**Kick-off: belt-driven linear axis, 500 mm stroke**

Our packaging plants run their own pick-and-place stations and pay for every repair. They need a bare belt-driven linear axis to build into new stations and to replace worn ones. We expect 2,000 a year and want a build cost of about €700 without motor.

It lies flat, clamped along both sides to a machine bed. It carries 19 kg at 10 m/s² or 2.5 kg at 50 m/s², reaches 3 m/s, and gives 240 N of feed force. Repeatability is 0.1 mm.

While moving, it must bear 2,250 N vertically, 130 N m of roll, or 200 N m of pitch or yaw, each alone, for 5,000 km. At standstill it must bear 4,092 N sideways at the tooling face.

It may be 900 mm long, 115 mm wide and 75 mm high, and weigh 8 kg.

The halls are at 5 to 40 °C, with cardboard dust, so we ask for IP30. The controls stop the slide. The axis only needs an end stop for homing at 0.01 m/s.

These interfaces are fixed:
- **Motor kit:** 38 mm spigot, four M5 screws on 36 x 29 mm, and a coupling hub with a 10 mm shank. It must fit at either end and on either side.
- **Tooling:** M5 screws in two rows 90 mm apart, at 26.5 and 46.5 mm either side of the middle, with a 5 mm dowel in the middle of each row.
- **Sensors:** our standard type for 8 mm T-slots.

Fitters must be able to grease the guide with the tooling in place, and to change the belt without taking the axis off its bed.

Processes and suppliers are open.

# The design

**What the slide has to pull and carry**

I allow 1.3 kg for the slide itself. At 10 m/s² the feed is (19 + 1.3) x 10 = 203 N, and at 50 m/s² it is (2.5 + 1.3) x 50 = 190 N. With friction limited to 30 N, both stay within 240 N.

The side load is the hardest case. The tooling face lies 46.5 mm above the guide's centre, so 4,092 N also brings 4,092 x 0.0465 = 190 N m of roll.

**Two small rails instead of one**

A single 15 mm rail on the centreline would be cheaper. But 130 N m across its 15 mm width is 8.7 kN on the ball rows of each side, and two carriages rated 6.37 kN won't last 5,000 km under that.

Two such rails, 53 mm apart, turn the same moment into 2.45 kN a rail, or 1.23 kN a carriage. At the usual rating distance of 50 km, life is (6.37 / 1.23)³ x 50, about 7,000 km. The light preload is relieved at such a load. The space between the rails stays free for the belt.

Yaw sets the carriage spacing. I estimate that one rail takes up to 60 % of a side force. At 78 mm spacing, 200 N m would put 1.54 kN on a carriage and give about 3,500 km. At 108.5 mm it is 1.11 kN and about 9,500 km.

Grinding our own tracks would need special wheels and a preload fitted by hand. The cost aim decides for bought rails and carriages, which arrive preloaded and sealed.

**Keeping the rails from fighting each other**

One rail lies in a milled groove 15.03 mm wide, between a shoulder and a rib, which take side loads both ways. The other has 0.2 mm of room. The carriages set it parallel before its screws are tightened, so no milled distance sets the preload. Each rail has seventeen M3 screws, 40 mm apart.

**A profile that holds everything**

The frame is an aluminium 6063-T6 extrusion, 685 mm long, 100 wide and 50 high, weighing about 2.5 kg. The same section in steel would weigh over 7 kg and use up nearly the whole mass limit.

The die also gives the belt's return channel, the T-slots for sensors, the clamping grooves and the screw channels. Only the rails' seats, shoulders and rib, the ends and the holes are machined. The axis has no cables of its own; sensor leads lie in the T-slots.

**From carriages to tooling**

The opening in the profile's top is 68 mm wide, but the carriages reach out to 85 mm, and in a one-piece slide their outer screws would lie out of reach under the tooling's ledges. So the slide is in two pieces. A carriage plate, 86 mm wide, stays inside and sends two ribs up into the opening. The slide body is dowelled and screwed to them with eight M4 screws. Both are extruded and milled, as their sections are constant.

**Belt, torque and tension**

The belt has a 3 mm round tooth, is 25 mm wide, and is polyurethane on steel cords. A 28-tooth pulley feeds 84 mm a turn, so 3 m/s is 2,143 rpm. The torque is 240 N x 13.37 mm = 3.2 N m, so the motor needs no reducer.

With the slide beside the drive pulley, the short run is about 57 mm of a 1,503 mm belt. It therefore takes or loses some 230 of the 240 N. I set 280 N a run, which leaves 50 N. Cold takes most of that near 0 °C, so less tension would let the belt go slack.

Each belt end is gripped over nine teeth, between a toothed plate and a clamp. An M4 screw draws the clamp inward, and two set screws lock it.

**Pulleys that fit their housings**

The pulley needs a flange at both ends, and such a body can't leave a powder press. I split it into two identical halves, each with one flange. At 8,000 halves a year, sintering gives the tooth form straight from the die. Dogs keep the teeth in line, and both halves are pressed on a turned stainless 303 shaft.

The lower housing screws pass 17 mm under the axle. A 28 mm bearing leaves 17 - 14 - 2.25 = 0.75 mm of wall above their holes; a 30 mm bearing would break into them. I choose two 6902 bearings. The shaft load peaks near 780 N, or 390 N each, well below their rating of about 4.3 kN.

The 31.5 mm flanges don't pass the 28 mm bore. So the pulley enters through the belt's pocket, and its shaft is pressed through it there.

**One housing for both ends**

Both ends use the same A356 casting, with a motor opening on each side, so one pattern serves all four motor positions. Sand casting suits 4,000 a year, the thick walls and the cored pocket. The belt pulls the housings against the profile, so their screws don't carry its tension.

**Closing the slot**

A bellows that folds to a tenth of its length would need about 55 mm at each end: 807 + 110 = 917 mm, over the limit. A steel strip needs no such length.

The strip is 0.1 mm thick and 76 mm wide, and magnets in the profile hold it down. It passes through the slide in a hump with 60 mm radii, at a bending stress of 220,000 x 0.1 / 120 = 183 MPa. Hard-rolled grade 430 (850 MPa, with a fatigue limit near 40 % of it) stands that and is magnetic.

Two nylon (PA6) deflectors carry the strip from below, with magnets that draw it into their hollows, so nothing rubs on its outer face. The deflectors, slide cover and end caps are moulded.

**Building and repairing it**

The rails go in first, then the carriages with their plate, from one end. The housings follow complete with pulleys. The belt is threaded and clamped, the slide body screwed on and the belt tensioned. Deflectors, strip, cover and caps come last.

Four grease nipples in the slide's sides feed the four carriages. A belt change needs the tooling, end caps, cover, strip, deflectors and slide body off, but the profile and housings stay on the bed. Retensioning needs the same pieces off, except the slide body.

**Check against the brief**

- **Stroke:** met, 685 - 180 - 2 x 2.5 = 500 mm. The carriage plate just touches the buffers at each end, so there is no reserve beyond it and the profile's length needs a plus tolerance.
- **Payload and feed force:** 203 and 190 N leave 37 and 50 N of the 240 N for friction, belt and pulleys. They are met only if friction stays within 30 N, which is to be tested.
- **Speed and repeatability:** to be tested.
- **Moving loads and life:** the guide meets 5,000 km by calculation, with roll the worst at about 7,000 km; vertical load and pitch bring 0.56 and 0.92 kN a carriage. Belt and deflector wear are to be tested.
- **Side load:** the worst carriage sees about 1.8 + 1.2 = 3.0 kN against a static rating of 9.11 kN, so the guide meets it. The second rail is held by friction only, so its grip must be worked out and the screwed joints need a proof load.
- **Size:** met, 807 x 102 x 68 mm of 900 x 115 x 75 mm.
- **Mass:** met by estimate, 6.6 to 7.1 kg of 8 kg.
- **IP30 and 5 to 40 °C:** to be tested, above all the strip's hold and the belt's tension when cold.
- **Homing:** met by two rubber buffers at each end, which take 1 mJ at 0.01 m/s. They can't stop a crash: 20.3 kg at 3 m/s carries 91 J.
- **Motor, tooling and sensor interfaces:** met, with 38 mm bores, M5 on 36 x 29 mm and 10 mm shaft bores at all four openings, M5 rows 90 mm apart with 5 mm dowel holes, and size 8 T-slots.
- **Greasing and belt change:** met, though the belt change takes much of the slide apart.
- **Cost:** not costed. The bought guide, the extrusions and the shared end parts serve it. Quotes must be set against the €700 before release.

Between the bearing bores and the lower screw holes, the housing's wall is only 0.75 mm thick. This keeps the axle low but stays open: if the bores' tolerances and the drill's wander can use it up, the axle must rise.

design.py (build123d, millimetres) builds the pieces and their assembly, and ends with product, the parts list, where each made piece names the folder of its shop programs. Its other words: bodies: what moves as one, the first standing still; joins: how the copies of a body hold; joints: a tree, each at 0 in the pose drawn; flexible: thin and springy; stops: copies that meet at the end of a range; couples: gears, screws, belts and cables; order: each copy with the way it comes from, and how far; show: about six seconds of the product at work; stands: false if it is held, hung or bolted down; mounted: what a wall, door or bench holds; bends: pressed aside as the other moves; in_place: wound, tied or threaded where it sits; carries: the load of its use; yearly: how many are made in a year; spec: the ratings, loads, sizes and flows of such a product; tools: tool points with their payload. Part 1 of 2:

FILE: design.py
"""Toothed belt axis with recirculating ball guide: wide design, size 100, 500 mm stroke."""

import functools
import math

from build123d import *


STROKE = 500
SLIDE_X = 97.5
SIDES = (1, -1)
UP = (Align.CENTER, Align.CENTER, Align.MIN)
DOWN = (Align.CENTER, Align.CENTER, Align.MAX)

# Standard parts
CAP_HEAD = {3: (5.5, 3, 2.5), 4: (7, 4, 3)}  # ISO 4762: head diameter, head height, key
PITCH = {3: 0.5, 4: 0.7, 5: 0.8}
CLEAR = {3: 3.4, 4: 4.5}  # ISO 273, medium
DOWEL_D, DOWEL_L = 4, 12  # ISO 2338
DOWEL_PRESS, DOWEL_SLIP, DOWEL_SEAT = DOWEL_D - 0.02, DOWEL_D + 0.02, DOWEL_L / 2 + 0.5  # the two reamed holes, and the depth of the second
DOWEL_SLOT_L = DOWEL_SLIP + 1  # the second dowel of a pair goes into a slot, so that their pitch needn't match
BEARING_BORE, BEARING_D, BEARING_W, BEARING_SPLIT = 15, 28, 7, 19.2  # 6902
CLIP_T, CLIP_GROOVE_D, CLIP_GROOVE_W = 1.2, 29.4, 1.3  # DIN 472 28 x 1.2
MAGNET_L, MAGNET_W, MAGNET_H = 20, 4, 2
NIPPLE_HEAD_D, NIPPLE_HEAD_H, NIPPLE_SHANK_L = 5, 2.5, 4.5  # funnel type

# Profile
PROFILE_L, PROFILE_W, PROFILE_H = STROKE + 185, 100, 50
PROFILE_TOP_W, SHOULDER_Z = 94.5, 41.5  # the flanks curve in above the shoulder
FOOT_GROOVE_Z0, FOOT_GROOVE_Z1, FOOT_GROOVE_DEEP = 4.8, 12.6, 3.5  # for the mounting clamps
SENSOR_Z, SENSOR_MOUTH, SENSOR_LIP = 37.5, 5.6, 1.5  # T-slot for size 8 sensors
SENSOR_W, SENSOR_DEEP = 6.6, 4.7
OPENING_W, LIP_Z, CHAMBER_W = 68, 37, 90
BULGE_Y, BULGE_Z = 43.6, 33.6  # the walls thicken behind the sensor grooves
FLOOR_T, DECK_Z0, DECK_Z1 = 2.4, 13, 14.7
RETURN_W, CELL_Y0, CELL_Y1, CELL_Z1 = 32, 35.8, 44.3, 8.8  # the belt's return channel, and the cells outside the rails
PORT_D, PORT_MOUTH = 3.3, 2  # screw channels
END_SCREWS = [(side * y, z) for y, z in ((44, 46), (32, 6.5)) for side in SIDES]
END_SCREW_L, END_THREAD = 65, 13
END_DOWELS = [(side * 22, 6.5) for side in SIDES]
MAGNET_STRIP_Y, MAGNET_STRIP_W, MAGNET_STRIP_T = 36.5, 5, 1.5  # under the cover strip's edges

# Ball guide: two miniature profile rails of size 15, each with two long carriages of 6.37 kN, lightly preloaded
# They last 5000 km or more under 4.3 kN, 130 N m of roll, or 200 N m of pitch or yaw
RAIL_Y, RAIL_Z, RAIL_L = 26.5, 11.5, PROFILE_L - 1  # middle of a rail's underside
RAIL_W, RAIL_H, RAIL_WAIST, RAIL_TRACK_ZS = 15, 10, 12.6, (4.5, 5.8, 6.8, 8)
RAIL_HOLE_D, RAIL_SINK_D, RAIL_SINK = 3.5, 6, 4.5
RAIL_SCREW_PITCH, RAIL_SCREWS, RAIL_SCREW_L = 40, 17, 16  # class 12.9, at 2 N m
RAIL_SCREW_XS = [(k - (RAIL_SCREWS - 1) / 2) * RAIL_SCREW_PITCH for k in range(RAIL_SCREWS)]
RAIL_PLAY, RAIL_RIB_T, RAIL_LEAD_IN = 0.03, 3, 0.5  # the +y rail lies between its shoulder and a rib, which take side loads both ways
RAIL_FLOAT = 0.2  # the other rail has this room, and the carriages set it parallel
RAIL_SHOULDER_YS = [RAIL_Y - RAIL_W / 2, RAIL_W / 2 - RAIL_Y + RAIL_FLOAT]
RAIL_RIB_Y = RAIL_SHOULDER_YS[0] + RAIL_W + RAIL_PLAY
RAIL_SEAT_Y, RAIL_SEAT_STEP = OPENING_W / 2 - 0.6, 0.5  # outer edge of the milled seats, and their rise
CARRIAGE_X, CARRIAGE_L, CARRIAGE_W, CARRIAGE_H, CARRIAGE_GAP = 54.25, 58.8, 32, 16, 4  # heights from the rail's underside
BLOCK_L, BLOCK_PLAY, BLOCK_PITCH, BLOCK_THREAD = 43.4, 0.03, 25, 4  # the carriage's steel block, with four M3
BLOCK_HOLES = [(a * BLOCK_PITCH / 2, b * BLOCK_PITCH / 2) for a in SIDES for b in SIDES]
GUIDE_Z = RAIL_Z + (CARRIAGE_GAP + CARRIAGE_H) / 2

# Carriage plate; x from the slide's middle
PLATE_Z, PLATE_W, PLATE_T = RAIL_Z + CARRIAGE_H, 86, 5
KEEL_W, KEEL_H = 2 * RAIL_Y - CARRIAGE_W, 2  # the carriages lie against its two sides
NECK_W, NECK_Z = 64, 42.6  # over its two ribs, on which the slide body stands
TUNNEL_W, TUNNEL_Z = 38, 31  # between the ribs, for the belt clamps
CARRIAGE_XS = [end * CARRIAGE_X + way * BLOCK_PITCH / 2 for end in SIDES for way in SIDES]
OUTER_SCREWS, INNER_SCREWS = ([(x, side * (RAIL_Y + way * BLOCK_PITCH / 2)) for side in SIDES for x in CARRIAGE_XS[::side]] for way in SIDES)
OUTER_SCREW_L, INNER_SCREW_L, INNER_SINK_D, INNER_SINK = 8, 5, 6.2, 1.7  # the inner heads lie under the belt clamps
RIB_Y = (TUNNEL_W + NECK_W) / 4
SLIDE_SCREWS = [(side * x, side * RIB_Y) for side in SIDES for x in (-46, -20, 20, 46)]
SLIDE_SCREW_L, SLIDE_SCREW_SEAT, SLIDE_SINK_D, SLIDE_THREAD = 12, NECK_Z + 3, 8, 10.5
SLIDE_DOWELS = [(end * 33, RIB_Y) for end in SIDES]

# Belt drive
BELT_PITCH, BELT_W, BELT_BACK, BELT_LAND = 3, 25, 0.8, 0.38  # HTD 3M; back and land from the cords
BELT_TOOTH = [(0.4, 1.14), (0.8, 0.7), (1.02, 0)]  # half a tooth: along the belt, below the land
TEETH = 28
FEED = TEETH * BELT_PITCH  # a turn
PITCH_R = FEED / (2 * math.pi)
PULLEY_R = PITCH_R - BELT_LAND
GROOVE_DEEP, GROOVE_R, GROOVE_FLANK, TIP_R = 1.28, 0.92, 9, 0.25  # HTD 3M groove: round root, flank angle, rounded tips
PULLEY_W, PULLEY_BORE = BELT_W + 1, 17  # between the flanges
FLANGE_D, FLANGE_T, FLANGE_FLARE = 31.5, 2.5, 12  # beyond the cords its face turns away from the belt by this angle
FLANGE_Y = PULLEY_W / 2 + FLANGE_T
DOG_H, DOG_DRAFT, DOG_PLAY = 1.2, 10, 0.01  # two dogs on each half of a pulley keep the teeth in line
SHAFT_L, SHAFT_BORE, SHAFT_END_D = 80, 9.5, BEARING_BORE - 0.2  # its ends stand 1 clear of the centring bores' floors
COUPLING_D, COUPLING_DEEP = 10, 14  # H7 at each end, for the jaw coupling's expanding hub, which is tightened along the axis
SHAFT_SEAT_D, KNURL_L = PULLEY_BORE + 0.03, 10  # pressed into the pulley, with a straight knurl next to the collar
SHAFT_COLLAR_D, SHAFT_COLLAR_L, SHAFT_CHAMFER = 19, 2, 0.4
JOURNAL_D = BEARING_BORE + 0.01  # m5, ground
BEARING_Y = FLANGE_Y + SHAFT_COLLAR_L
CLIP_Y = BEARING_Y + BEARING_W
JOURNAL_Y = CLIP_Y + 0.5

# Pulley housing; x runs outward from the profile's end
HOUSING_L, HOUSING_W, HOUSING_Z0, HOUSING_H = 61, 102, 1.2, 56.5
AXLE_X, AXLE_Z = 32.5, 23.5
CREST_X, TOP_FALL = 8.5, 3  # the top falls by this angle from its crest
NOSE_X, NOSE_Z = 48, 50.8  # where the nose begins, and its height at the end
MOUTH_X, MOUTH_H = 4.5, 2.2  # where the strip goes in
BEVEL_Y, BEVEL_Z = 2.7, 4  # along the top edges
CORNER_X, CORNER_Y = 3.3, 2.8  # the upright edges at the end
HEEL_X, HEEL_Y, HEEL_Z = 46.5, 35, 12.5  # the lower outer corners
CHEEK_X, CHEEK_Z, CHEEK_IN = 13, 40, 2.8  # the facets that follow the profile's flanks
PANEL_W, PANEL_H, CROWN = 75, 25, 5  # the oval on the end, and the angle at which the end falls away from it
BROW = 3  # the facets on the nose's corners
HOUSING_R, FACET_R, NOSE_R = 1, 4, 20
SPIGOT_D, SPIGOT_DEEP, LEAD_IN = 38, 12, 0.3  # centring bore H7 for the motor kit
MOTOR_HOLES = [(AXLE_X + a * 18, AXLE_Z + b * 14.5) for a in SIDES for b in SIDES]  # M5
MOTOR_THREAD = 9
SNAP_D, SNAP_W, SNAP_DEEP = 39, 2, 9  # groove for the drive cap
POCKET_W, POCKET_R, POCKET_FILLET = 34, 17.5, 3  # the flanged pulley goes in here
END_SINK_D, END_SEAT_X = 8.2, 55
STRIP_SCREW_X, STRIP_SCREW_Y, STRIP_SCREW_L = 12.5, 32.5, 4
STRIP_SLOT_R, STRIP_SLOT_X, STRIP_SLOT_Y = 25, -6, 22  # a slitting saw's radius and path
BUFFERS = [(side * 24.5, 38) for side in SIDES]
BUFFER_D, BUFFER_H, BUFFER_HOLE_D, BUFFER_STEM = 10, 2.5, 6, 6  # for homing at 0.01 m/s, not for a crash
PULLEY_X = PROFILE_L / 2 + AXLE_X

# Drive cap; z from its face
DRIVE_CAP_D, DRIVE_CAP_SUNK = SPIGOT_D - 0.4, 0.3
DRIVE_CAP_T, DRIVE_CAP_L = 1.6, SPIGOT_DEEP - DRIVE_CAP_SUNK  # its legs stand on the bore's floor
FINGERS, FINGER_W, FINGER_T = 4, 7, 1.1  # and as many legs
BEAD_H, BEAD_BACK, BEAD_LEAD = 0.35, 35, 20  # each finger's bead: its undercut, and its two ramps to the axis
BEAD_Z = DRIVE_CAP_SUNK - SNAP_DEEP - BEAD_H / math.tan(math.radians(BEAD_BACK))
PRY_W, PRY_DEEP, PRY_ANGLE = 3.2, 2, 52  # notch for a screwdriver
PRY_TURN = 90 / FINGERS  # it lies between a leg and a finger

# Slide
SLIDE_L, SLIDE_W, SLIDE_Z0, SLIDE_H = 180, 98, 51.5, 68
LEDGE_Y, BRIDGE_Z = 39.5, 58.5
VOID_W, VOID_Z0, VOID_Z1 = 33, 50, 56
BRIDGE_X, NOTCH_R = 60, 4.5  # the ends are cut away between the ledges, for the strip
LOAD_Y, LOAD_XS, LOAD_DOWEL_D = 45, (-46.5, -26.5, 26.5, 46.5), 5  # M5, and 5 H7 in the middle
LOAD_THREAD, LOAD_DOWEL_DEEP = 10, 8
FLAG_X, FLAG_Z, FLAG_THREAD = 17, 57, 5.5  # M3 for the switch flag
GREASE_X, GREASE_Z, GREASE_SINK_D, GREASE_SINK = CARRIAGE_X, 56.2, 6.5, 3
GREASE_D = 2.5  # passage down through the plate into each carriage
NIPPLE_THREAD, GREASE_DEEP = NIPPLE_SHANK_L + 1, SLIDE_W / 2 - RAIL_Y + 1.5
TAB_Z, TAB_H, TAB_L, TAB_T = 61, 5.6, 23, 2
LATCH_X, LATCH_L, LATCH_DEEP, LATCH_R = 15.5, 4, 0.8, 1.3  # notch under the tab, from the slide's end
CATCH_X, PRY_GAP = LATCH_X + 0.2, 0.8  # the barb's face, and room for a blade at the tab's tip
COVER_Z, COVER_T, COVER_LAP, COVER_PLAY = 64.8, 2, 1.5, 0.4  # it runs in a groove in each ledge
END_CAP_T, END_CAP_R, END_CAP_CHAMFER = 5, 3.5, 1.5
ARCH_W, ARCH_Z = 78, 53  # the cap's lower edge is cut up over the strip
KEY_X, KEY_Z0, KEY_Z1, KEY_T, KEY_L = 15, 54, 57.5, 1.3, 4  # two ribs that meet the cover if the cap is upside down
END_CAP_RIM, END_CAP_HOLLOW = 1.8, 1.4
TAB_X, BARB_H, BARB_W = SLIDE_W / 2 - TAB_T + 0.05, 0.6, 2.8
INSERT_L, INSERT_H, INSERT_T = 87, 8, 2
INSERT_PEG_YS, INSERT_PEG_D = (-30, 0, 30), 2.5

# Belt clamps; x from the slide's middle
BELT_Z = AXLE_Z + PITCH_R
CLAMP_W, CLAMP_Z0, CLAMP_Z1 = TUNNEL_W - 0.4, TUNNEL_Z + 0.2, NECK_Z - 0.2
CLAMP_X0, CLAMP_TEETH, CLAMP_CHANNEL = 40.5, 9, BELT_W + 0.4
CHANNEL_Z = BELT_Z + BELT_BACK - 0.15  # presses the belt's back
LUG_X, LUG_T, LUG_Z = 66, 7, 49.7
CLAMP_SCREWS = [(x, side * 15) for x in (46.5, 58.5) for side in SIDES]
CLAMP_SCREW_L, CLAMP_SINK_D, CLAMP_SINK = 8, 6, 3.1
TENSION_Z, TENSION_L, TENSION_THREAD, LOCK_Y, LOCK_L = 46.1, 20, 14, 8, 12  # they draw the belt to 280 N a run, and lock it

# Cover strip
STRIP_W = 76
STRIP_T, STRIP_IN, STRIP_CORNER = 0.1, 15.5, 4  # its ends reach into the housings
STRIP_Z = PROFILE_H - STRIP_T
HUMP_X, HUMP_H, HUMP_R = 45, 11.8, 60  # its way through the slide
HUMP_ANGLE = math.acos(1 - HUMP_H / (2 * HUMP_R))
HUMP_RUN = 2 * HUMP_R * math.sin(HUMP_ANGLE)
STRIP_CLAMP_T = 1.9  # 14 gauge
RAMP_X0, RAMP_X1, RAMP_W, RAMP_WALL = 17, 88, 59, 2
RAMP_H = STRIP_Z + HUMP_H - NECK_Z
RAMP_SCREW_X, RAMP_SCREW_Y, RAMP_SCREW_L, RAMP_SINK_D = 68, 24.3, 8, 6.2
RAMP_SCREWS = [(RAMP_SCREW_X, side * RAMP_SCREW_Y) for side in SIDES]
MAGNET_ROWS = {22: 1, 80: 3}  # x and count, poles alternating: they hold the strip on the ramp's crown and in its hollow
MAGNET_Y = 17
CROWN_SUNK, HOLLOW_SUNK = 0.5, 0.7  # the magnets lie so far under the strip, with room for their glue and for the ramp's wear
RAMP_MAGNETS = 2 * sum(MAGNET_ROWS.values())


def mirrored(half):
    """A closed outline from its right half."""
    return half + [(-a, b) for a, b in half[::-1] if a]


def bore(at, along, d, deep, point=False):
    """Sinks a plain hole into the part in hand; point: it ends in a drill's cone."""
    with Locations(Plane(at, z_dir=along)):
        Cylinder(d / 2, deep, align=UP, mode=Mode.SUBTRACT)
        if point:
            with Locations((0, 0, deep)):
                Cone(d / 2, 0, d / 2 * math.tan(math.radians(20)), align=UP, mode=Mode.SUBTRACT)


def tap_drill_depth(size, deep):
    return deep + 3 * PITCH[size]


def tapped(at, along, size, deep):
    """A blind metric thread with its tap drill."""
    bore(at, along, size - PITCH[size], tap_drill_depth(size, deep), point=True)
    bore(at, along, size, deep)


def dowel_seats(mouths, along):
    """Where a pair of dowels slips in: a reamed hole, and a slot that points at it."""
    for at in mouths:
        bore(at, along, DOWEL_D - 0.2, DOWEL_SEAT + 1, point=True)
    bore(mouths[0], along, DOWEL_SLIP, DOWEL_SEAT)
    with BuildSketch(Plane(mouths[1], x_dir=Vector(mouths[0]) - Vector(mouths[1]), z_dir=along)) as slot:
        SlotOverall(DOWEL_SLOT_L, DOWEL_SLIP)
    extrude(slot.sketch, amount=DOWEL_SEAT, mode=Mode.SUBTRACT)


# ---------------------------------------------------------------- profile


def profile_section(stock=0.0):
    """The extrusion; stock is what it leaves on the rails' seats, shoulders and rib for milling."""
    out, wall, lip = PROFILE_W / 2, CHAMBER_W / 2, OPENING_W / 2
    shoulder, seat, floor = RAIL_SHOULDER_YS[0] + stock, RAIL_Z + stock, RAIL_Z - RAIL_SEAT_STEP
    (top_y, top_z), (low_y, low_z) = END_SCREWS[0], END_SCREWS[2]
    with BuildSketch() as section:
        with BuildLine():
            Polyline((out, SHOULDER_Z), (out, 0), (0, 0), (0, DECK_Z1), (shoulder, DECK_Z1), (shoulder, seat), (RAIL_SEAT_Y - stock, seat), (RAIL_SEAT_Y + RAIL_SEAT_STEP, floor), (wall, floor),
                     (wall, BULGE_Z + BULGE_Y - wall), (BULGE_Y, BULGE_Z), (BULGE_Y, LIP_Z), (lip, LIP_Z), (lip, STRIP_Z), (MAGNET_STRIP_Y, STRIP_Z), (MAGNET_STRIP_Y, PROFILE_H), (PROFILE_TOP_W / 2, PROFILE_H))
            TangentArc((out, SHOULDER_Z), (PROFILE_TOP_W / 2, PROFILE_H), tangent=(0, 1))
        make_face()
        fillet([v for v in section.vertices() if lip - 0.1 < v.X < wall + 0.1 and v.Y < LIP_Z + 0.1], 0.8)
        foot = out - FOOT_GROOVE_DEEP
        Polygon((out, FOOT_GROOVE_Z0), (out, FOOT_GROOVE_Z1), (out - 1, FOOT_GROOVE_Z1 - 0.5), (foot, FOOT_GROOVE_Z0 + 2.7), (foot, FOOT_GROOVE_Z0 - 0.5), (out - 2, FOOT_GROOVE_Z0 - 0.5),
                (out - 1.5, FOOT_GROOVE_Z0), align=None, mode=Mode.SUBTRACT)
        with Locations((out, SENSOR_Z)):
            Rectangle(2 * SENSOR_LIP + 1, SENSOR_MOUTH, mode=Mode.SUBTRACT)
        with Locations((out - (SENSOR_LIP + SENSOR_DEEP) / 2, SENSOR_Z)):
            RectangleRounded(SENSOR_DEEP - SENSOR_LIP, SENSOR_W, 0.4, mode=Mode.SUBTRACT)
        fillet([v for v in section.vertices() if v.X > PROFILE_TOP_W / 2 - 0.1 and min(v.Y, PROFILE_H - v.Y) < 0.1], 0.8)
        fillet([v for v in section.vertices() if v.X > out - 0.1 and 1 < v.Y < SHOULDER_Z - 0.1], 0.4)
        with Locations((MAGNET_STRIP_Y, STRIP_Z)):
            Rectangle(MAGNET_STRIP_W + 0.1, 2 * MAGNET_STRIP_T, mode=Mode.SUBTRACT)
        with Locations((0, (FLOOR_T + DECK_Z0) / 2)):
            RectangleRounded(RETURN_W, DECK_Z0 - FLOOR_T, 1, mode=Mode.SUBTRACT)
        with Locations((CELL_Y0, FLOOR_T)):
            RectangleRounded(CELL_Y1 - CELL_Y0, CELL_Z1 - FLOOR_T, 1, align=Align.MIN, mode=Mode.SUBTRACT)
        with Locations((low_y, low_z), (top_y, top_z)):  # screw channels; the lower ones open into the cells
            Circle(PORT_D / 2, mode=Mode.SUBTRACT)
        with Locations((low_y, low_z)):
            Rectangle(CELL_Y0 - low_y + 1, PORT_MOUTH, align=(Align.MIN, Align.CENTER), mode=Mode.SUBTRACT)
        mirror(about=Plane.YZ)
        with Locations((RAIL_SHOULDER_YS[1] - stock, seat)):
            Rectangle(RAIL_W / 2, RAIL_H, align=(Align.MAX, Align.MIN), mode=Mode.SUBTRACT)
        rib, back = RAIL_RIB_Y - stock, RAIL_RIB_Y + RAIL_RIB_T
        Polygon((RAIL_Y, floor), (back + RAIL_LEAD_IN, floor), (back, DECK_Z1), (RAIL_RIB_Y + RAIL_LEAD_IN, DECK_Z1), (rib, DECK_Z1 - RAIL_LEAD_IN - stock), (rib, seat), (RAIL_Y, seat), align=None)
    return section.sketch


def make_profile():
    with BuildPart() as profile:
        extrude(Plane.YZ * profile_section(), amount=PROFILE_L / 2, both=True, dir=(1, 0, 0))
        with Locations(*[(x, side * RAIL_Y, 0) for x in RAIL_SCREW_XS for side in SIDES]):
            Cylinder(3 / 2, RAIL_Z, align=UP, mode=Mode.SUBTRACT)
        for end in SIDES:
            for y, z in END_SCREWS:
                bore((end * PROFILE_L / 2, y, z), (-end, 0, 0), 4, END_THREAD)
            for y, z in END_DOWELS:
                bore((end * PROFILE_L / 2, y, z), (-end, 0, 0), DOWEL_PRESS, DOWEL_L / 2, point=True)
    return profile.part


def make_magnetic_strip():
    with BuildPart() as strip:
        Box(PROFILE_L - 1, MAGNET_STRIP_W, MAGNET_STRIP_T, align=DOWN)
    return strip.part


# ---------------------------------------------------------------- ball guide


def rail_section(play=0.0):
    """Grown by the play."""
    flank, waist, top = RAIL_W / 2 + play, RAIL_WAIST / 2 + play, RAIL_H + play
    with BuildSketch() as section:
        Polygon(*mirrored([(flank, -play), *zip((flank, waist, waist, flank), RAIL_TRACK_ZS), (flank, top - 0.5), (flank - 0.5, top)]), align=None)
    return section.sketch


def make_guide_rail():
    """Its underside lies on z = 0."""
    with BuildPart() as rail:
        extrude(Plane.YZ * rail_section(), amount=RAIL_L / 2, both=True)
        with Locations(*[(x, 0, RAIL_H) for x in RAIL_SCREW_XS]):
            CounterBoreHole(RAIL_HOLE_D / 2, RAIL_SINK_D / 2, RAIL_SINK)
    return rail.part


def make_carriage():
    """Origin on the rail's underside, under the grease hole."""
    high, seal = CARRIAGE_H - CARRIAGE_GAP, 0.8
    with BuildPart() as carriage:
        with Locations((0, 0, CARRIAGE_GAP)):
            Box(BLOCK_L, CARRIAGE_W, high, align=UP)
            chamfer(carriage.edges().filter_by(Axis.X).group_by(Axis.Z)[-1], 0.3)
            Box(CARRIAGE_L - 2 * seal, CARRIAGE_W - 1, high - 0.6, align=UP)  # the ball returns
            Box(CARRIAGE_L, CARRIAGE_W - 2, high - 1, align=UP)  # the end seals
        extrude(Plane.YZ * rail_section(BLOCK_PLAY), amount=CARRIAGE_L, both=True, mode=Mode.SUBTRACT)
        for x, y in BLOCK_HOLES:
            bore((x, y, CARRIAGE_H), (0, 0, -1), 3, BLOCK_THREAD)
        bore((0, 0, CARRIAGE_H), (0, 0, -1), GREASE_D, high)
    return carriage.part


def plate_section(stock=0.0):
    """The extrusion; stock is what it leaves on the carriages' seats, the keel's sides and the ribs for milling."""
    keel, seat, top = KEEL_W / 2 + stock, PLATE_Z - stock, NECK_Z + stock
    half = [(keel, PLATE_Z - KEEL_H), (keel, seat), (PLATE_W / 2, seat), (PLATE_W / 2, PLATE_Z + PLATE_T), (NECK_W / 2, PLATE_Z + PLATE_T), (NECK_W / 2, top), (TUNNEL_W / 2, top), (TUNNEL_W / 2, TUNNEL_Z)]
    with BuildSketch() as section:
        Polygon(*mirrored(half), align=None)
        fillet([v for v in section.vertices() if PLATE_Z + 0.1 < v.Y < NECK_Z - 0.1], 0.5)
    return section.sketch


def make_carriage_plate():
    """Joins the four carriages, whose outer screws lie under the slide's ledges; in the slide's coordinates."""
    down = (0, 0, -1)
    with BuildPart() as plate:
        extrude(Plane.YZ * plate_section(), amount=SLIDE_L / 2, both=True, dir=(1, 0, 0))
        with Locations(*[(x, y, PLATE_Z + PLATE_T) for x, y in OUTER_SCREWS]):
            Hole(CLEAR[3] / 2, PLATE_T)
        with Locations(*[(x, y, TUNNEL_Z) for x, y in INNER_SCREWS]):
            CounterBoreHole(CLEAR[3] / 2, INNER_SINK_D / 2, INNER_SINK)
        for x, y in SLIDE_SCREWS:
            tapped((x, y, NECK_Z), down, 4, SLIDE_THREAD)
        for x, y in SLIDE_DOWELS:
            bore((x, y, NECK_Z), down, DOWEL_PRESS, DOWEL_L / 2)
            bore((x, y, NECK_Z), down, DOWEL_D - 0.2, DOWEL_L / 2 + 1, point=True)
        for end in SIDES:
            for side in SIDES:
                bore((end * GREASE_X, side * RAIL_Y, NECK_Z), down, GREASE_D, NECK_Z - PLATE_Z)
                tapped((end * RAMP_SCREW_X, side * RAMP_SCREW_Y, NECK_Z), down, 3, RAMP_SCREW_L)
    return plate.part


# ---------------------------------------------------------------- slide


def slide_section(stock=0.0):
    """The extrusion; stock is what it leaves on the ledges and under the neck for milling."""
    half = [(0, NECK_Z - stock), (NECK_W / 2, NECK_Z - stock), (NECK_W / 2, SLIDE_Z0), (SLIDE_W / 2, SLIDE_Z0), (SLIDE_W / 2, SLIDE_H + stock), (LEDGE_Y, SLIDE_H + stock), (LEDGE_Y, BRIDGE_Z), (0, BRIDGE_Z)]
    with BuildSketch() as section:
        Polygon(*mirrored(half), align=None)
        fillet([v for v in section.vertices() if SLIDE_Z0 - 0.1 < v.Y < BRIDGE_Z + 0.1], 0.5)
        with Locations((0, COVER_Z)):
            Rectangle(2 * (LEDGE_Y + COVER_LAP), COVER_T + COVER_PLAY, align=(Align.CENTER, Align.MIN), mode=Mode.SUBTRACT)
        with Locations((0, VOID_Z0)):
            RectangleRounded(VOID_W, VOID_Z1 - VOID_Z0, 2, align=(Align.CENTER, Align.MIN), mode=Mode.SUBTRACT)
    return section.sketch


def make_slide_body():
    """Origin under its middle, at the height of the profile's base."""
    with BuildPart() as slide:
        extrude(Plane.YZ * slide_section(), amount=SLIDE_L / 2, both=True, dir=(1, 0, 0))
        with BuildSketch(Plane.XY.offset(NECK_Z)):
            with GridLocations(2 * BRIDGE_X + SLIDE_L, 0, 2, 1):
                RectangleRounded(SLIDE_L, 2 * LEDGE_Y, NOTCH_R)
        extrude(amount=SLIDE_H, mode=Mode.SUBTRACT)
        for side in SIDES:
            flank, inward = side * SLIDE_W / 2, (0, -side, 0)
            with BuildSketch(Plane((0, flank, TAB_Z), x_dir=(1, 0, 0), z_dir=inward)):  # slots for the end caps' tabs
                with GridLocations(SLIDE_L, 0, 2, 1):
                    SlotOverall(2 * TAB_L, TAB_H)
            extrude(amount=TAB_T, mode=Mode.SUBTRACT)
            with BuildSketch(Plane((0, flank, TAB_Z), x_dir=(1, 0, 0), z_dir=inward)):  # notches for their barbs
                with GridLocations(SLIDE_L - 2 * LATCH_X - LATCH_L, 0, 2, 1):
                    RectangleRounded(LATCH_L, TAB_H, LATCH_R)
            extrude(amount=TAB_T + LATCH_DEEP, mode=Mode.SUBTRACT)
            for x in LOAD_XS:
                tapped((x, side * LOAD_Y, SLIDE_H), (0, 0, -1), 5, LOAD_THREAD)
            bore((0, side * LOAD_Y, SLIDE_H), (0, 0, -1), LOAD_DOWEL_D, LOAD_DOWEL_DEEP)
            bore((0, side * LOAD_Y, SLIDE_H), (0, 0, -1), LOAD_DOWEL_D - 0.2, LOAD_DOWEL_DEEP + 1, point=True)
            for end in SIDES:
                tapped((end * FLAG_X, flank, FLAG_Z), inward, 3, FLAG_THREAD)
                port = (end * GREASE_X, flank, GREASE_Z)
                bore(port, inward, GREASE_SINK_D, GREASE_SINK)
                bore(port, inward, 3, GREASE_SINK + NIPPLE_THREAD)
                bore(port, inward, GREASE_D, GREASE_DEEP, point=True)
                bore((end * GREASE_X, side * RAIL_Y, NECK_Z), (0, 0, 1), GREASE_D, GREASE_Z - NECK_Z, point=True)
        for end in SIDES:
            tapped((end * BRIDGE_X, 0, TENSION_Z), (-end, 0, 0), 4, TENSION_THREAD)
        dowel_seats([(x, y, NECK_Z) for x, y in SLIDE_DOWELS], (0, 0, 1))
        with Locations(*[(x, y, BRIDGE_Z) for x, y in SLIDE_SCREWS]):
            CounterBoreHole(CLEAR[4] / 2, SLIDE_SINK_D / 2, BRIDGE_Z - SLIDE_SCREW_SEAT, BRIDGE_Z - NECK_Z)
    return slide.part


def make_slide_cover():
    """Its underside lies on z = 0."""
    rib_t, rib_h, rib_pitch = 1.3, 2, 17
    with BuildPart() as cover:
        with BuildSketch():
            RectangleRounded(SLIDE_L - 0.6, 2 * (LEDGE_Y + COVER_LAP - COVER_PLAY), 0.5)
        extrude(amount=COVER_T, taper=1)
        with BuildSketch():
            with GridLocations(0, rib_pitch, 1, 5):
                SlotOverall(SLIDE_L - 6, rib_t)
        extrude(amount=-rib_h, taper=1)
        fillet([edge for wire in cover.faces().filter_by(Plane.XY).sort_by(SortBy.AREA)[-2:].sort_by(Axis.Z)[0].inner_wires() for edge in wire.edges()], COVER_T / 4)
    return cover.part


def make_end_cap():
    """Its back lies on z = 0; x is across the slide, y up from the tabs' middle."""
    high, low, arch, rim = SLIDE_H - 0.3 - TAB_Z, SLIDE_Z0 - TAB_Z, ARCH_Z - TAB_Z, END_CAP_RIM
    side = SLIDE_W / 2
    with BuildPart() as cap:
        with BuildSketch():
            with Locations((0, (high + low) / 2)):
                Rectangle(SLIDE_W, high - low)
        extrude(amount=END_CAP_T, taper=1)
        fillet(cap.faces().sort_by(Axis.Z)[-1].edges().filter_by(Axis.Y), END_CAP_R)
        fillet(cap.faces().sort_by(Axis.Z)[-1].edges().filter_by(Axis.X), 0.5)
        with BuildSketch():  # a foot at each side of the strip
            Polygon(*mirrored([(ARCH_W / 2, arch), (ARCH_W / 2 + 1, low - 1), (side - END_CAP_CHAMFER - 1, low - 1), (side + 1, low + END_CAP_CHAMFER + 1), (side + 1, high + 1)]), align=None)
        extrude(amount=END_CAP_T, taper=1, mode=Mode.INTERSECT)
        with BuildSketch(Plane.XY.offset(END_CAP_T)):  # recess for the insert
            SlotOverall(INSERT_L + 0.4, INSERT_H + 0.4)
        extrude(amount=-INSERT_T, taper=1, mode=Mode.SUBTRACT)
        with BuildSketch():  # cored from behind
            with Locations((0, (high + arch - rim) / 2)):
                RectangleRounded(2 * (TAB_X - rim), high - arch - 3 * rim, 1)
            with Locations(*[(x, 0) for x in INSERT_PEG_YS]):
                Circle(INSERT_PEG_D, mode=Mode.SUBTRACT)
        extrude(amount=END_CAP_HOLLOW, mode=Mode.SUBTRACT)
        with Locations(*[(x, 0) for x in INSERT_PEG_YS]):
            Hole(INSERT_PEG_D / 2, END_CAP_T)
        with BuildSketch(Plane.XY.offset(END_CAP_HOLLOW)):  # keys
            with Locations((0, (KEY_Z0 + KEY_Z1) / 2 - TAB_Z)), GridLocations(2 * KEY_X, 0, 2, 1):
                RectangleRounded(KEY_T, KEY_Z1 - KEY_Z0, 0.4)
        extrude(amount=-END_CAP_HOLLOW - KEY_L, taper=1)
        with BuildPart(mode=Mode.PRIVATE) as tab:
            with BuildSketch(Plane.XZ):  # the arm tapers for draft
                Polygon((TAB_X, 0), (TAB_X + 0.2, -TAB_L), (SLIDE_W / 2 - 0.25, -TAB_L), (SLIDE_W / 2, 0), align=None)
            extrude(amount=TAB_H, both=True)
            with BuildSketch(Plane.YZ):
                with BuildLine():
                    root, tip, end = TAB_H / 2 - 0.1, TAB_H / 2 - 0.3, PRY_GAP - TAB_L
                    Polyline((-tip, end + tip), (-root, 0), (root, 0), (tip, end + tip))
                    ThreePointArc((tip, end + tip), (0, end), (-tip, end + tip))
                make_face()
            extrude(amount=SLIDE_W, mode=Mode.INTERSECT)
            with BuildSketch(Plane.XZ):  # barb with its lead-in
                catch, heel = -CATCH_X, TAB_X + 0.5
                Polygon((heel, catch), (TAB_X - BARB_H, catch), (TAB_X - BARB_H, catch - 0.6), (heel, catch - LATCH_L), align=None)
            extrude(amount=BARB_W / 2, both=True)
        add(tab.part)
        mirror(tab.part, about=Plane.YZ)
    return cap.part


def make_cap_insert():
    """Its back lies on z = 0."""
    with BuildPart() as insert:
        with BuildSketch():
            SlotOverall(INSERT_L, INSERT_H)
        extrude(amount=INSERT_T, taper=1)
        fillet(insert.edges().group_by(Axis.Z)[-1], 0.4)
        with Locations(*[(x, 0) for x in INSERT_PEG_YS]):
            Cylinder(INSERT_PEG_D / 2 - 0.1, END_CAP_T - INSERT_T - 0.2, align=DOWN)
        chamfer(insert.edges().group_by(Axis.Z)[0], 0.3)
    return insert.part


def make_grease_nipple():
    with BuildPart() as nipple:
        with BuildSketch(Plane.XZ):
            head, shank = NIPPLE_HEAD_D / 2, 3 / 2
            Polygon((0.6, -NIPPLE_SHANK_L), (shank - 0.3, -NIPPLE_SHANK_L), (shank, 0.3 - NIPPLE_SHANK_L), (shank, 0), (head, 0), (head, NIPPLE_HEAD_H), (head - 0.7, NIPPLE_HEAD_H), (0.6, NIPPLE_HEAD_H - 1.2), align=None)
        revolve(axis=Axis.Z)
        key_socket(NIPPLE_HEAD_H, 2, NIPPLE_HEAD_H - 0.5)
    return nipple.part


# ---------------------------------------------------------------- cover strip


def hump_edges(above, middle=0.0, way=1):
    """One flank of the strip's way through the slide, from its crown outward, so far above the strip's underside."""
    crown, sin, cos = STRIP_Z + HUMP_H, math.sin(HUMP_ANGLE), math.cos(HUMP_ANGLE)
    bend = HUMP_R + above - STRIP_T / 2
    with BuildLine() as flank:
        Line((middle, crown + above), (middle + way * HUMP_X, crown + above))
        over = TangentArc((middle + way * HUMP_X, crown + above), (middle + way * (HUMP_X + bend * sin), crown + above - bend * (1 - cos)), tangent=(way, 0))
        TangentArc(over @ 1, (middle + way * (HUMP_X + HUMP_RUN), STRIP_Z + above), tangent=over % 1)
    return flank.edges()


def make_cover_strip():
    """Flat when free; drawn as it lies, sprung over the slide's deflectors."""
    end = PROFILE_L / 2 + STRIP_IN
    with BuildPart() as strip:
        with BuildSketch(Plane.XZ):
            with BuildLine():
                for way in SIDES:
                    foot = SLIDE_X + way * (HUMP_X + HUMP_RUN)
                    add(hump_edges(0, SLIDE_X, way) + hump_edges(STRIP_T, SLIDE_X, way))
                    Polyline((foot, STRIP_Z), (way * end, STRIP_Z), (way * end, PROFILE_H), (foot, PROFILE_H))
            make_face()
        extrude(amount=STRIP_W / 2, both=True)
        chamfer([e for e in strip.edges().filter_by(Axis.Z) if abs(e.center().X) > end - 1], STRIP_CORNER)
    return strip.part


def under_strip(gap):
    """All that lies at least gap under the strip, on the +x side of the slide."""
    with BuildPart() as room:
        with BuildSketch(Plane.XZ):
            with BuildLine():
                add(hump_edges(-gap))
                Polyline((0, STRIP_Z + HUMP_H - gap), (0, PLATE_Z), (HUMP_X + HUMP_RUN, PLATE_Z), (HUMP_X + HUMP_RUN, STRIP_Z - gap))
            make_face()
        extrude(amount=STRIP_W / 2, both=True)
    return room.part


def ramp_slope(x):
    """On the crown or in the hollow."""
    return math.asin((HUMP_X + HUMP_RUN - x) / HUMP_R) if x > HUMP_X else 0


def magnet_seats(x):
    """The floors of the two pockets at x."""
    rise, sunk = (HUMP_R * (1 - math.cos(ramp_slope(x))), HOLLOW_SUNK) if x > HUMP_X else (HUMP_H, CROWN_SUNK)
    return [Location((x, side * MAGNET_Y, STRIP_Z + rise), (0, math.degrees(ramp_slope(x)), 0)) * Location((0, 0, -MAGNET_H - sunk)) for side in SIDES]


def sink_magnet_pockets(wall=0):
    """Cuts room for the magnets, and so much round them, from the part in hand. The uphill sides stand upright, for the mould."""
    for x, count in MAGNET_ROWS.items():
        half, high = count * MAGNET_W / 2 + 0.2 + wall, 2 * MAGNET_H
        with BuildSketch(*[Plane(seat * Plane.XZ.location) for seat in magnet_seats(x)]) as pockets:
            Polygon((-half, -wall), (half, -wall), (half, high), (-half - (high + wall) * math.tan(ramp_slope(x) + math.radians(1)), high), align=None)
        extrude(pockets.sketch, amount=MAGNET_L / 2 + 0.15 + wall, both=True, mode=Mode.SUBTRACT)


def deflector_blank():
    """The ramp, still solid, with the sinks for its screws' heads and the magnets' pockets."""
    with BuildPart() as blank:
        with BuildSketch(Plane.XY.offset(NECK_Z)):
            with Locations((RAMP_X0, 0)):
                RectangleRounded(RAMP_X1 - RAMP_X0, RAMP_W, 1.5, align=(Align.MIN, Align.CENTER))
        extrude(amount=RAMP_H, taper=1)
        add(under_strip(0.03), mode=Mode.INTERSECT)
        with Locations(*[(x, y, NECK_Z + RAMP_WALL) for x, y in RAMP_SCREWS]):
            Cone(RAMP_SINK_D / 2, RAMP_SINK_D / 2 + 0.2, RAMP_H, align=UP, mode=Mode.SUBTRACT)
        sink_magnet_pockets()
    return blank.part


def make_strip_deflector():
    """A ramp for the strip, in the slide's coordinates."""
    heel = BRIDGE_X + 0.5
    with BuildPart() as ramp:
        add(deflector_blank())
        with BuildSketch(Plane.XZ):  # its tongue lies over the slide's bridge
            Polygon((0, NECK_Z), (heel + 0.3, NECK_Z), (heel, BRIDGE_Z + 0.1), (0, BRIDGE_Z + 0.1), align=None)
        extrude(amount=RAMP_W, both=True, mode=Mode.SUBTRACT)
        with BuildPart(mode=Mode.PRIVATE) as hollow:
            with BuildSketch(Plane.XY.offset(NECK_Z)):
                with Locations((RAMP_X0 + RAMP_WALL, 0)):
                    Rectangle(RAMP_X1 - RAMP_X0, RAMP_W - 2 * RAMP_WALL, align=(Align.MIN, Align.CENTER))
            extrude(amount=RAMP_H, taper=1)
            add(under_strip(RAMP_WALL), mode=Mode.INTERSECT)
            with Locations(*[(x, y, NECK_Z) for x, y in RAMP_SCREWS]):  # bosses
                Cone(RAMP_SINK_D / 2 + 1.4, RAMP_SINK_D / 2 + 1.7, RAMP_H, align=UP, mode=Mode.SUBTRACT)
            sink_magnet_pockets(wall=1.2)
        add(hollow.part, mode=Mode.SUBTRACT)
        with Locations(*[(x, y, NECK_Z) for x, y in RAMP_SCREWS]):
            Cylinder(CLEAR[3] / 2, RAMP_WALL, align=UP, mode=Mode.SUBTRACT)
    return ramp.part


def strip_clamp_outline():
    """In the housing's coordinates; its back follows the slot."""
    with BuildSketch() as outline:
        with Locations((STRIP_SLOT_X, 0)):
            SlotCenterToCenter(2 * STRIP_SLOT_Y, 2 * (STRIP_SLOT_R - 0.3), rotation=90)
        split(bisect_by=Plane.YZ.offset(MOUTH_X + 0.2))
        fillet(outline.vertices().group_by(Axis.X)[0], 0.6)
    return outline.sketch


def make_strip_clamp():
    with BuildPart() as clamp:
        extrude(strip_clamp_outline(), amount=STRIP_CLAMP_T, dir=(0, 0, 1))
    return clamp.part


# ---------------------------------------------------------------- belt drive


def belt_point(s, out):
    """(x, z) from the pulleys' middle: s along the cords from the top of the left pulley, and out beyond them."""
    half = 2 * PULLEY_X + math.pi * PITCH_R
    way, s = (1, s % half) if s % (2 * half) < half else (-1, s % half)
    turn = max(s - 2 * PULLEY_X, 0) / PITCH_R
    return way * (min(s, 2 * PULLEY_X) - PULLEY_X + (PITCH_R + out) * math.sin(turn)), way * (PITCH_R + out) * math.cos(turn)


def make_toothed_belt():
    """Round both pulleys."""
    back, count = PITCH_R + BELT_BACK, round(4 * PULLEY_X / BELT_PITCH) + TEETH
    tooth = [(-u, deep) for u, deep in BELT_TOOTH[::-1]] + BELT_TOOTH
    inside = [belt_point((k + 0.5) * BELT_PITCH + u, -BELT_LAND - deep) for k in range(count) for u, deep in tooth]
    with BuildPart() as belt:
        with BuildSketch(Plane.XZ):
            SlotCenterToCenter(2 * PULLEY_X, 2 * back)
            Polygon(*inside, align=None, mode=Mode.SUBTRACT)
        extrude(amount=BELT_W / 2, both=True)
    return belt.part


def belt_groove():
    """One groove for a tooth of the belt, open toward +x, with its mouth on x = 0."""
    flank = math.radians(GROOVE_FLANK)
    x, y = GROOVE_R - GROOVE_DEEP - GROOVE_R * math.sin(flank), GROOVE_R * math.cos(flank)
    mouth = y - x * math.tan(flank)
    with BuildSketch() as groove:
        with BuildLine():
            Polyline((x, y), (0, mouth), (0, -mouth), (x, -y))
            ThreePointArc((x, -y), (-GROOVE_DEEP, 0), (x, y))
        make_face()
    return groove.sketch


def pulley_section():
    with BuildSketch() as section:
        Circle(PULLEY_R)
        with PolarLocations(PULLEY_R, TEETH):
            add(belt_groove(), mode=Mode.SUBTRACT)
        fillet([v for v in section.vertices() if math.hypot(v.X, v.Y) > PULLEY_R - 0.01], TIP_R)
    return section.sketch


def make_pulley_half(stock=0.0):
    """About z, the pulley's middle on z = 0; stock is what the core rod leaves in the bore for sizing."""
    rim, bore_r, belt_y = FLANGE_D / 2, PULLEY_BORE / 2, PULLEY_W / 2
    flare = (rim - PITCH_R) * math.tan(math.radians(FLANGE_FLARE))
    gap = DOG_H / 2 * math.tan(math.radians(DOG_DRAFT)) + DOG_PLAY
    with BuildPart() as half:
        extrude(Plane.XY.offset(-DOG_H / 2) * pulley_section(), amount=belt_y + DOG_H / 2, dir=(0, 0, 1))
        with BuildSketch(Plane.XZ):
            Polygon((0, belt_y), (PITCH_R, belt_y), (rim, belt_y + flare), (rim, FLANGE_Y), (0, FLANGE_Y), align=None)
        revolve(axis=Axis.Z)
        with BuildSketch(Plane.XY.offset(-DOG_H / 2)):  # room for the other half's dogs
            with PolarLocations(0, 2), Locations((-gap, -gap)):
                Rectangle(rim, rim, align=Align.MIN)
            Circle(bore_r / 2, mode=Mode.SUBTRACT)
        extrude(amount=DOG_H, taper=DOG_DRAFT, mode=Mode.SUBTRACT)
        Cylinder(bore_r - stock, 2 * FLANGE_Y, mode=Mode.SUBTRACT)
        with Locations((0, 0, FLANGE_Y)):  # lead-in, with a land for the punch's edge
            Cone(bore_r + LEAD_IN / 2, bore_r + 1.5 * LEAD_IN, LEAD_IN, align=DOWN, mode=Mode.SUBTRACT)
    return half.part


def shaft_outline(side, stock=0.0):
    """(r, z) from one end of the pulley shaft to the shoulder behind its journal; stock is left on the journal for grinding."""
    end, journal, c = SHAFT_END_D / 2, JOURNAL_D / 2 + stock, SHAFT_CHAMFER
    return [(r, side * z) for r, z in ((end - c, SHAFT_L / 2), (end, SHAFT_L / 2 - c), (end, JOURNAL_Y + 2 * c), (journal, JOURNAL_Y - 8 * stock), (journal, BEARING_Y))]


def make_pulley_shaft():
    """About z, hollow; the collar lies toward +z."""
    seat, collar, half, c = SHAFT_SEAT_D / 2, SHAFT_COLLAR_D / 2, SHAFT_L / 2, SHAFT_CHAMFER
    mouth = [(SHAFT_BORE / 2, half - COUPLING_DEEP), (COUPLING_D / 2, half - COUPLING_DEEP), (COUPLING_D / 2, half - c), (COUPLING_D / 2 + c, half)]
    with BuildPart() as shaft:
        with BuildSketch(Plane.XZ):
            Polygon(*mouth, *shaft_outline(1), (collar, BEARING_Y), (collar, FLANGE_Y), (seat, FLANGE_Y), (seat, 1 - BEARING_Y), (seat - 0.2, -BEARING_Y),
                    *shaft_outline(-1)[::-1], *[(r, -z) for r, z in mouth[::-1]], align=None)
        revolve(axis=Axis.Z)
    return shaft.part


def clamp_section():
    """The angle extrusion of the belt clamp, in the slide's x and z."""
    sole = BELT_Z - BELT_LAND
    with BuildSketch() as section:
        Polygon((CLAMP_X0, sole), (LUG_X + LUG_T, sole), (LUG_X + LUG_T, LUG_Z), (LUG_X, LUG_Z), (LUG_X, CLAMP_Z1), (CLAMP_X0, CLAMP_Z1), align=None)
        fillet(section.vertices(), 0.8)
    return section.sketch


def make_belt_clamp():
    with BuildPart() as clamp:
        extrude(Plane.XZ * clamp_section(), amount=CLAMP_W / 2, both=True)
        with Locations((LUG_X, 0, CHANNEL_Z)):  # channel for the belt
            Box(2 * LUG_X, CLAMP_CHANNEL, 2 * BELT_PITCH, align=DOWN, mode=Mode.SUBTRACT)
        with Locations(*[(x, y, CLAMP_Z1) for x, y in CLAMP_SCREWS]):
            CounterBoreHole(CLEAR[3] / 2, CLAMP_SINK_D / 2, CLAMP_SINK)
        for y, d in ((0, CLEAR[4]), (LOCK_Y, 4), (-LOCK_Y, 4)):
            bore((LUG_X, y, TENSION_Z), (1, 0, 0), d, LUG_T)
    return clamp.part


def toothed_section():
    """The extrusion of the toothed plate, in the slide's x and z."""
    top = BELT_Z - BELT_LAND
    with BuildSketch() as section:
        with Locations((CLAMP_X0 - 1, CLAMP_Z0)):
            RectangleRounded(CLAMP_TEETH * BELT_PITCH + 1.5, top - CLAMP_Z0, 0.3, align=Align.MIN)
        with Locations((CLAMP_X0 + CLAMP_TEETH * BELT_PITCH / 2, top)), GridLocations(BELT_PITCH, 0, CLAMP_TEETH, 1):
            add(belt_groove(), rotation=90, mode=Mode.SUBTRACT)
        fillet(section.vertices().group_by(Axis.Y)[-1].sort_by(Axis.X)[1:-1], TIP_R)
    return section.sketch


def make_toothed_plate():
    with BuildPart() as plate:
        extrude(Plane.XZ * toothed_section(), amount=CLAMP_W / 2, both=True)
        with Locations(*[(x, y, BELT_Z) for x, y in CLAMP_SCREWS]):
            Hole(3 / 2)
    return plate.part


# ---------------------------------------------------------------- housings


def plane_through(a, b, c):
    """The plane through three points, its normal toward the pulley."""
    a, b, c = Vector(a), Vector(b), Vector(c)
    normal = (b - a).cross(c - a)
    return Plane(a, z_dir=normal * math.copysign(1, normal.dot(Vector(AXLE_X, 0, AXLE_Z) - a)))


def creases(part):
    """The edges at which two faces meet at an angle."""
    return [e for e in part.edges() if len(pair := [f for f in part.faces() if e in f.edges()]) == 2 and pair[0].normal_at(e @ 0.5).get_angle(pair[1].normal_at(e @ 0.5)) > 2]

@functools.cache
def housing_body():
    """The outside as cast, running on past both sides and past the face toward the profile."""
    y, end, past = HOUSING_W / 2, HOUSING_L, 5
    nose_z = HOUSING_H - (NOSE_X - CREST_X) * math.tan(math.radians(TOP_FALL))
    top = [(CREST_X, HOUSING_H), (NOSE_X, nose_z), (end, NOSE_Z)]
    facets = [[(xa, y - BEVEL_Y, za), (xb, y - BEVEL_Y, zb), (xa, y, za - BEVEL_Z)] for (xa, za), (xb, zb) in zip(top, top[1:])]
    facets += [[(end - CORNER_X, y, 0), (end - CORNER_X, y, 1), (end - 1, y - CORNER_Y, 0)],
               [(HEEL_X, y, HOUSING_Z0), (end, y, HEEL_Z), (end, HEEL_Y, HOUSING_Z0)],
               [(0, y, CHEEK_Z), (CHEEK_X, y, HOUSING_H - BEVEL_Z), (0, y - CHEEK_IN, PROFILE_H)]]
    brow = [(NOSE_X - BROW, y - BEVEL_Y, nose_z), (end, y - BEVEL_Y - BROW, NOSE_Z), (end, y, NOSE_Z - BEVEL_Z - BROW / 4)]
    with BuildPart() as body:
        with BuildSketch(Plane.XZ):
            Polygon((-past, HOUSING_Z0), (end, HOUSING_Z0), *top[::-1], (CREST_X - past, HOUSING_H - past), (-past, HOUSING_H - past - 0.5), align=None)
        extrude(amount=y + past, both=True)
        for facet in facets:
            for side in SIDES:
                split(bisect_by=plane_through(*[(a, side * b, c) for a, b, c in facet]))
        fillet([e for e in body.edges() if abs(e.center().X - NOSE_X) < 0.01 and e.center().Z > AXLE_Z], NOSE_R)
        for side in SIDES:
            split(bisect_by=plane_through(*[(a, side * b, c) for a, b, c in brow]))
        with BuildPart(mode=Mode.PRIVATE) as crown:  # the end falls away all round the oval panel
            for grow in (0, HOUSING_H):
                with BuildSketch(Plane.YZ.offset(end - grow * math.tan(math.radians(CROWN)))):
                    with Locations((0, AXLE_Z)):
                        SlotOverall(PANEL_W + 2 * grow, PANEL_H + 2 * grow)
            loft(ruled=True)
            extrude(crown.faces().sort_by(Axis.X)[0], amount=2 * end)
        add(crown.part, mode=Mode.INTERSECT)
        blends = [e for e in creases(body.part) if abs(e.center().Y) < y + past - 0.1 and MOUTH_X < e.center().X < end - 0.1]
        fillet([e for e in blends if max(abs(v.Y) for v in e.vertices()) > y + past - 0.1 and min(v.Z for v in e.vertices()) > HOUSING_Z0 + 0.1], FACET_R)
        fillet([e for e in creases(body.part) if abs(e.center().Y) < y + past - 0.1 and MOUTH_X < e.center().X < end - 0.1], HOUSING_R)
    return body.part


def belt_pocket():
    """Cored, from beyond the face toward the profile to round the pulley."""
    with BuildPart() as pocket:
        with BuildSketch(Plane.XZ):
            with Locations((0, AXLE_Z)):
                SlotCenterToCenter(2 * AXLE_X, 2 * POCKET_R)
        extrude(amount=POCKET_W / 2, both=True)
        fillet(pocket.edges().filter_by(Axis.Y, reverse=True), POCKET_FILLET)
    return pocket.part


def make_pulley_housing():
    with BuildPart() as housing:
        add(housing_body())
        Box(HOUSING_L, HOUSING_W, HOUSING_H, align=(Align.MIN, Align.CENTER, Align.MIN), mode=Mode.INTERSECT)
        add(belt_pocket(), mode=Mode.SUBTRACT)
        with Locations((0, 0, STRIP_Z)):  # mouth
            Box(2 * MOUTH_X, HOUSING_W, HOUSING_H, align=UP, mode=Mode.SUBTRACT)
        with BuildSketch(Plane.XY.offset(STRIP_Z)):  # slot for the strip and its clamp
            with Locations((STRIP_SLOT_X, 0)):
                SlotCenterToCenter(2 * STRIP_SLOT_Y, 2 * STRIP_SLOT_R, rotation=90)
        extrude(amount=MOUTH_H, mode=Mode.SUBTRACT)
        for side in SIDES:
            flank, inward = side * HOUSING_W / 2, (0, -side, 0)
            bore((AXLE_X, flank, AXLE_Z), inward, BEARING_D, HOUSING_W / 2)
            bore((AXLE_X, flank, AXLE_Z), inward, SPIGOT_D, SPIGOT_DEEP)
            bore((AXLE_X, flank - side * SNAP_DEEP, AXLE_Z), inward, SNAP_D, SNAP_W)
            bore((AXLE_X, side * (CLIP_Y + CLIP_GROOVE_W), AXLE_Z), inward, CLIP_GROOVE_D, CLIP_GROOVE_W)
            for d, deep in ((SPIGOT_D, 0), (BEARING_D, SPIGOT_DEEP)):  # lead-ins
                with Locations(Plane((AXLE_X, flank - side * deep, AXLE_Z), z_dir=inward)):
                    Cone(d / 2 + LEAD_IN, d / 2, LEAD_IN, align=UP, mode=Mode.SUBTRACT)
            for x, z in MOTOR_HOLES:
                tapped((x, flank, z), inward, 5, MOTOR_THREAD)
            bore((STRIP_SCREW_X, side * STRIP_SCREW_Y, HOUSING_H), (0, 0, -1), 4, HOUSING_H - STRIP_Z - 1)
        for y, z in END_SCREWS:
            bore((0, y, z), (1, 0, 0), CLEAR[4], HOUSING_L)
            bore((END_SEAT_X, y, z), (1, 0, 0), END_SINK_D, HOUSING_L)
        dowel_seats([(0, y, z) for y, z in END_DOWELS], (1, 0, 0))
        for y, z in BUFFERS:
            bore((0, y, z), (1, 0, 0), BUFFER_HOLE_D, BUFFER_STEM + 1, point=True)
    return housing.part


def drive_cap_r(z):
    """The outside of the drive cap, which widens toward the beads for draft."""
    return DRIVE_CAP_D / 2 - z * math.tan(math.radians(0.6))


def make_drive_cap():
    """Its face lies on z = 0. Four fingers snap into the bore's groove, and four legs between them stop on its floor."""
    crest, lead, root = SPIGOT_D / 2 + BEAD_H, 1.7, -DRIVE_CAP_T
    inner = drive_cap_r(BEAD_Z) - FINGER_T
    heel = BEAD_Z + (crest - drive_cap_r(BEAD_Z)) / math.tan(math.radians(BEAD_BACK))
    leg = [(drive_cap_r(BEAD_Z), BEAD_Z), (drive_cap_r(BEAD_Z) - 0.3, -DRIVE_CAP_L), (inner, -DRIVE_CAP_L)]
    finger = [(drive_cap_r(heel), heel), (crest, BEAD_Z), (crest - lead * math.tan(math.radians(BEAD_LEAD)), BEAD_Z - lead), (inner, BEAD_Z - lead)]
    with BuildPart() as cap:
        with BuildSketch(Plane.XZ):
            Polygon((0, 0), (0, root), (drive_cap_r(root), root), (drive_cap_r(-0.3), -0.3), (DRIVE_CAP_D / 2 - 0.3, 0), align=None)
        revolve(axis=Axis.Z)
        for outline, start in ((leg, 0), (finger, 180 / FINGERS)):
            with BuildPart():
                with BuildSketch(Plane.XZ):
                    Polygon((inner - 0.5, root), (drive_cap_r(root), root), *outline, (inner - 0.1, root - 0.6), align=None)
                revolve(axis=Axis.Z)
                with BuildSketch(Plane.XY.offset(root)):
                    with PolarLocations(inner, FINGERS, start_angle=start):
                        Rectangle(FINGER_W, FINGER_W)
                extrude(amount=-DRIVE_CAP_L, taper=1, mode=Mode.INTERSECT)
        with BuildSketch():
            with PolarLocations(DRIVE_CAP_D / 2, 1, start_angle=PRY_TURN):
                RectangleRounded(2 * PRY_DEEP, PRY_W, 0.6)
        extrude(amount=root, mode=Mode.SUBTRACT)
    return cap.part


def make_buffer():
    """Its head stands on z = 0."""
    stem = BUFFER_HOLE_D / 2 + 0.3
    with BuildPart() as buffer:
        with BuildSketch(Plane.XZ):
            Polygon((0, -BUFFER_STEM), (stem - 0.6, -BUFFER_STEM), (stem, 1 - BUFFER_STEM), (stem, 0), (BUFFER_D / 2, 0), (BUFFER_D / 2 - 0.5, BUFFER_H), (0, BUFFER_H), align=None)
        revolve(axis=Axis.Z)
        fillet(buffer.edges().group_by(Axis.Z)[-1], 0.8)
    return buffer.part


# ---------------------------------------------------------------- standard parts


def screw_shank(size, length):
    with BuildPart() as shank:
        Cylinder(size / 2, length, align=DOWN)
        chamfer(shank.edges().group_by(Axis.Z)[0], 0.12 * size)
    return shank.part


def key_socket(top, key, deep):
    with BuildSketch(Plane.XY.offset(top)) as socket:
        RegularPolygon(key / 2, 6, major_radius=False)
    extrude(socket.sketch, amount=-deep, mode=Mode.SUBTRACT)


def make_cap_screw(size, length):
    head_d, head_h, key = CAP_HEAD[size]
    with BuildPart() as screw:
        Cylinder(head_d / 2, head_h, align=UP)
        chamfer(screw.edges().group_by(Axis.Z)[-1], 0.08 * size)
        add(screw_shank(size, length))
        key_socket(head_h, key, 0.55 * head_h)
    return screw.part


def make_button_screw(length):
    with BuildPart() as screw:  # ISO 7380 M3
        with BuildSketch(Plane.XZ):
            with BuildLine():
                Polyline((1.3, 1.65), (0, 1.65), (0, 0), (2.85, 0), (2.85, 0.25))
                RadiusArc((1.3, 1.65), (2.85, 0.25), 3)
            make_face()
        revolve(axis=Axis.Z)
        add(screw_shank(3, length))
        key_socket(1.65, 2, 1.1)
    return screw.part


def make_set_screw(length):
    with BuildPart() as screw:  # ISO 4026 M4
        add(screw_shank(4, length))
        key_socket(0, 2, 1.5)
    return screw.part


def make_dowel():
    with BuildPart() as dowel:
        Cylinder(DOWEL_D / 2, DOWEL_L, align=UP)
        chamfer(dowel.edges().filter_by(GeomType.CIRCLE), 0.4)
    return dowel.part


def make_magnet():
    with BuildPart() as magnet:
        Box(MAGNET_W, MAGNET_L, MAGNET_H, align=UP)
        chamfer(magnet.edges(), 0.2)
    return magnet.part


def make_bearing_inner():
    with BuildPart() as ring:
        Cylinder(BEARING_SPLIT / 2, BEARING_W, align=UP)
        Cylinder(BEARING_BORE / 2, BEARING_W, align=UP, mode=Mode.SUBTRACT)
        chamfer(ring.edges().filter_by(GeomType.CIRCLE).group_by(SortBy.RADIUS)[0], 0.3)
    return ring.part


def make_bearing_outer():
    """With the balls and both seals."""
    with BuildPart() as ring:
        with BuildSketch(Plane.XZ):
            a, b, c = BEARING_SPLIT / 2 + 0.05, BEARING_D / 2 - 1.8, BEARING_D / 2
            half = [(a, 0.3), (b, 0.3), (b, 0), (c - 0.3, 0), (c, 0.3)]
            Polygon(*half, *[(r, BEARING_W - z) for r, z in half[::-1]], align=None)
        revolve(axis=Axis.Z)
    return ring.part


def make_circlip():
    outer, lug, wide, eye, gap = CLIP_GROOVE_D / 2, 4.8, 2.9, 2, 5.4  # DIN 472
    reach, across = outer - lug + eye, gap / 2 + eye
    turn = math.asin(across / reach)
    with BuildPart() as ring:
        with BuildSketch() as flat:
            Circle(outer + wide)
            with Locations((0, -0.2 * wide)):
                Circle(outer - 0.8 * wide, mode=Mode.SUBTRACT)
            with Locations(Location((0, 0), math.degrees(turn))), Locations((-gap / 4, -outer)):
                Rectangle(2 * eye + gap / 2, 2 * lug)
            mirror(about=Plane.YZ)
            Circle(outer, mode=Mode.INTERSECT)
            Rectangle(gap, 2 * outer, align=(Align.CENTER, Align.MAX), mode=Mode.SUBTRACT)
            fillet(flat.vertices(), 0.2 * wide)
            with Locations(*[(side * across, -reach * math.cos(turn)) for side in SIDES]):
                Circle(eye / 2, mode=Mode.SUBTRACT)
        extrude(amount=CLIP_T)
    return ring.part


def facing(at, z_dir, x_dir=None):
    return Location(Plane(at, x_dir=x_dir, z_dir=z_dir))


if __name__ == "__main__":
    turned = Rotation(0, 0, 180)
    both = [Location(), turned]  # the right end, then the left
    ends = [way * Location((PROFILE_L / 2, 0, 0)) for way in both]
    slide = Location((SLIDE_X, 0, 0))
    slide_ends = [slide * way for way in both]
    rails = [Location((0, side * RAIL_Y, RAIL_Z)) for side in SIDES]
    axles = [Location((end * PULLEY_X, 0, AXLE_Z)) for end in SIDES]
    axle_sides = [axle * facing((0, 0, 0), (0, side, 0), (1, 0, 0)) for axle in axles for side in SIDES]  # z points outward
    cap_seats = [end * facing((SLIDE_L / 2, 0, TAB_Z), (1, 0, 0), (0, 1, 0)) for end in slide_ends]

    housing, pulley_half, shaft, drive_cap, buffer = make_pulley_housing(), make_pulley_half(), make_pulley_shaft(), make_drive_cap(), make_buffer()
    rail, carriage = make_guide_rail(), make_carriage()
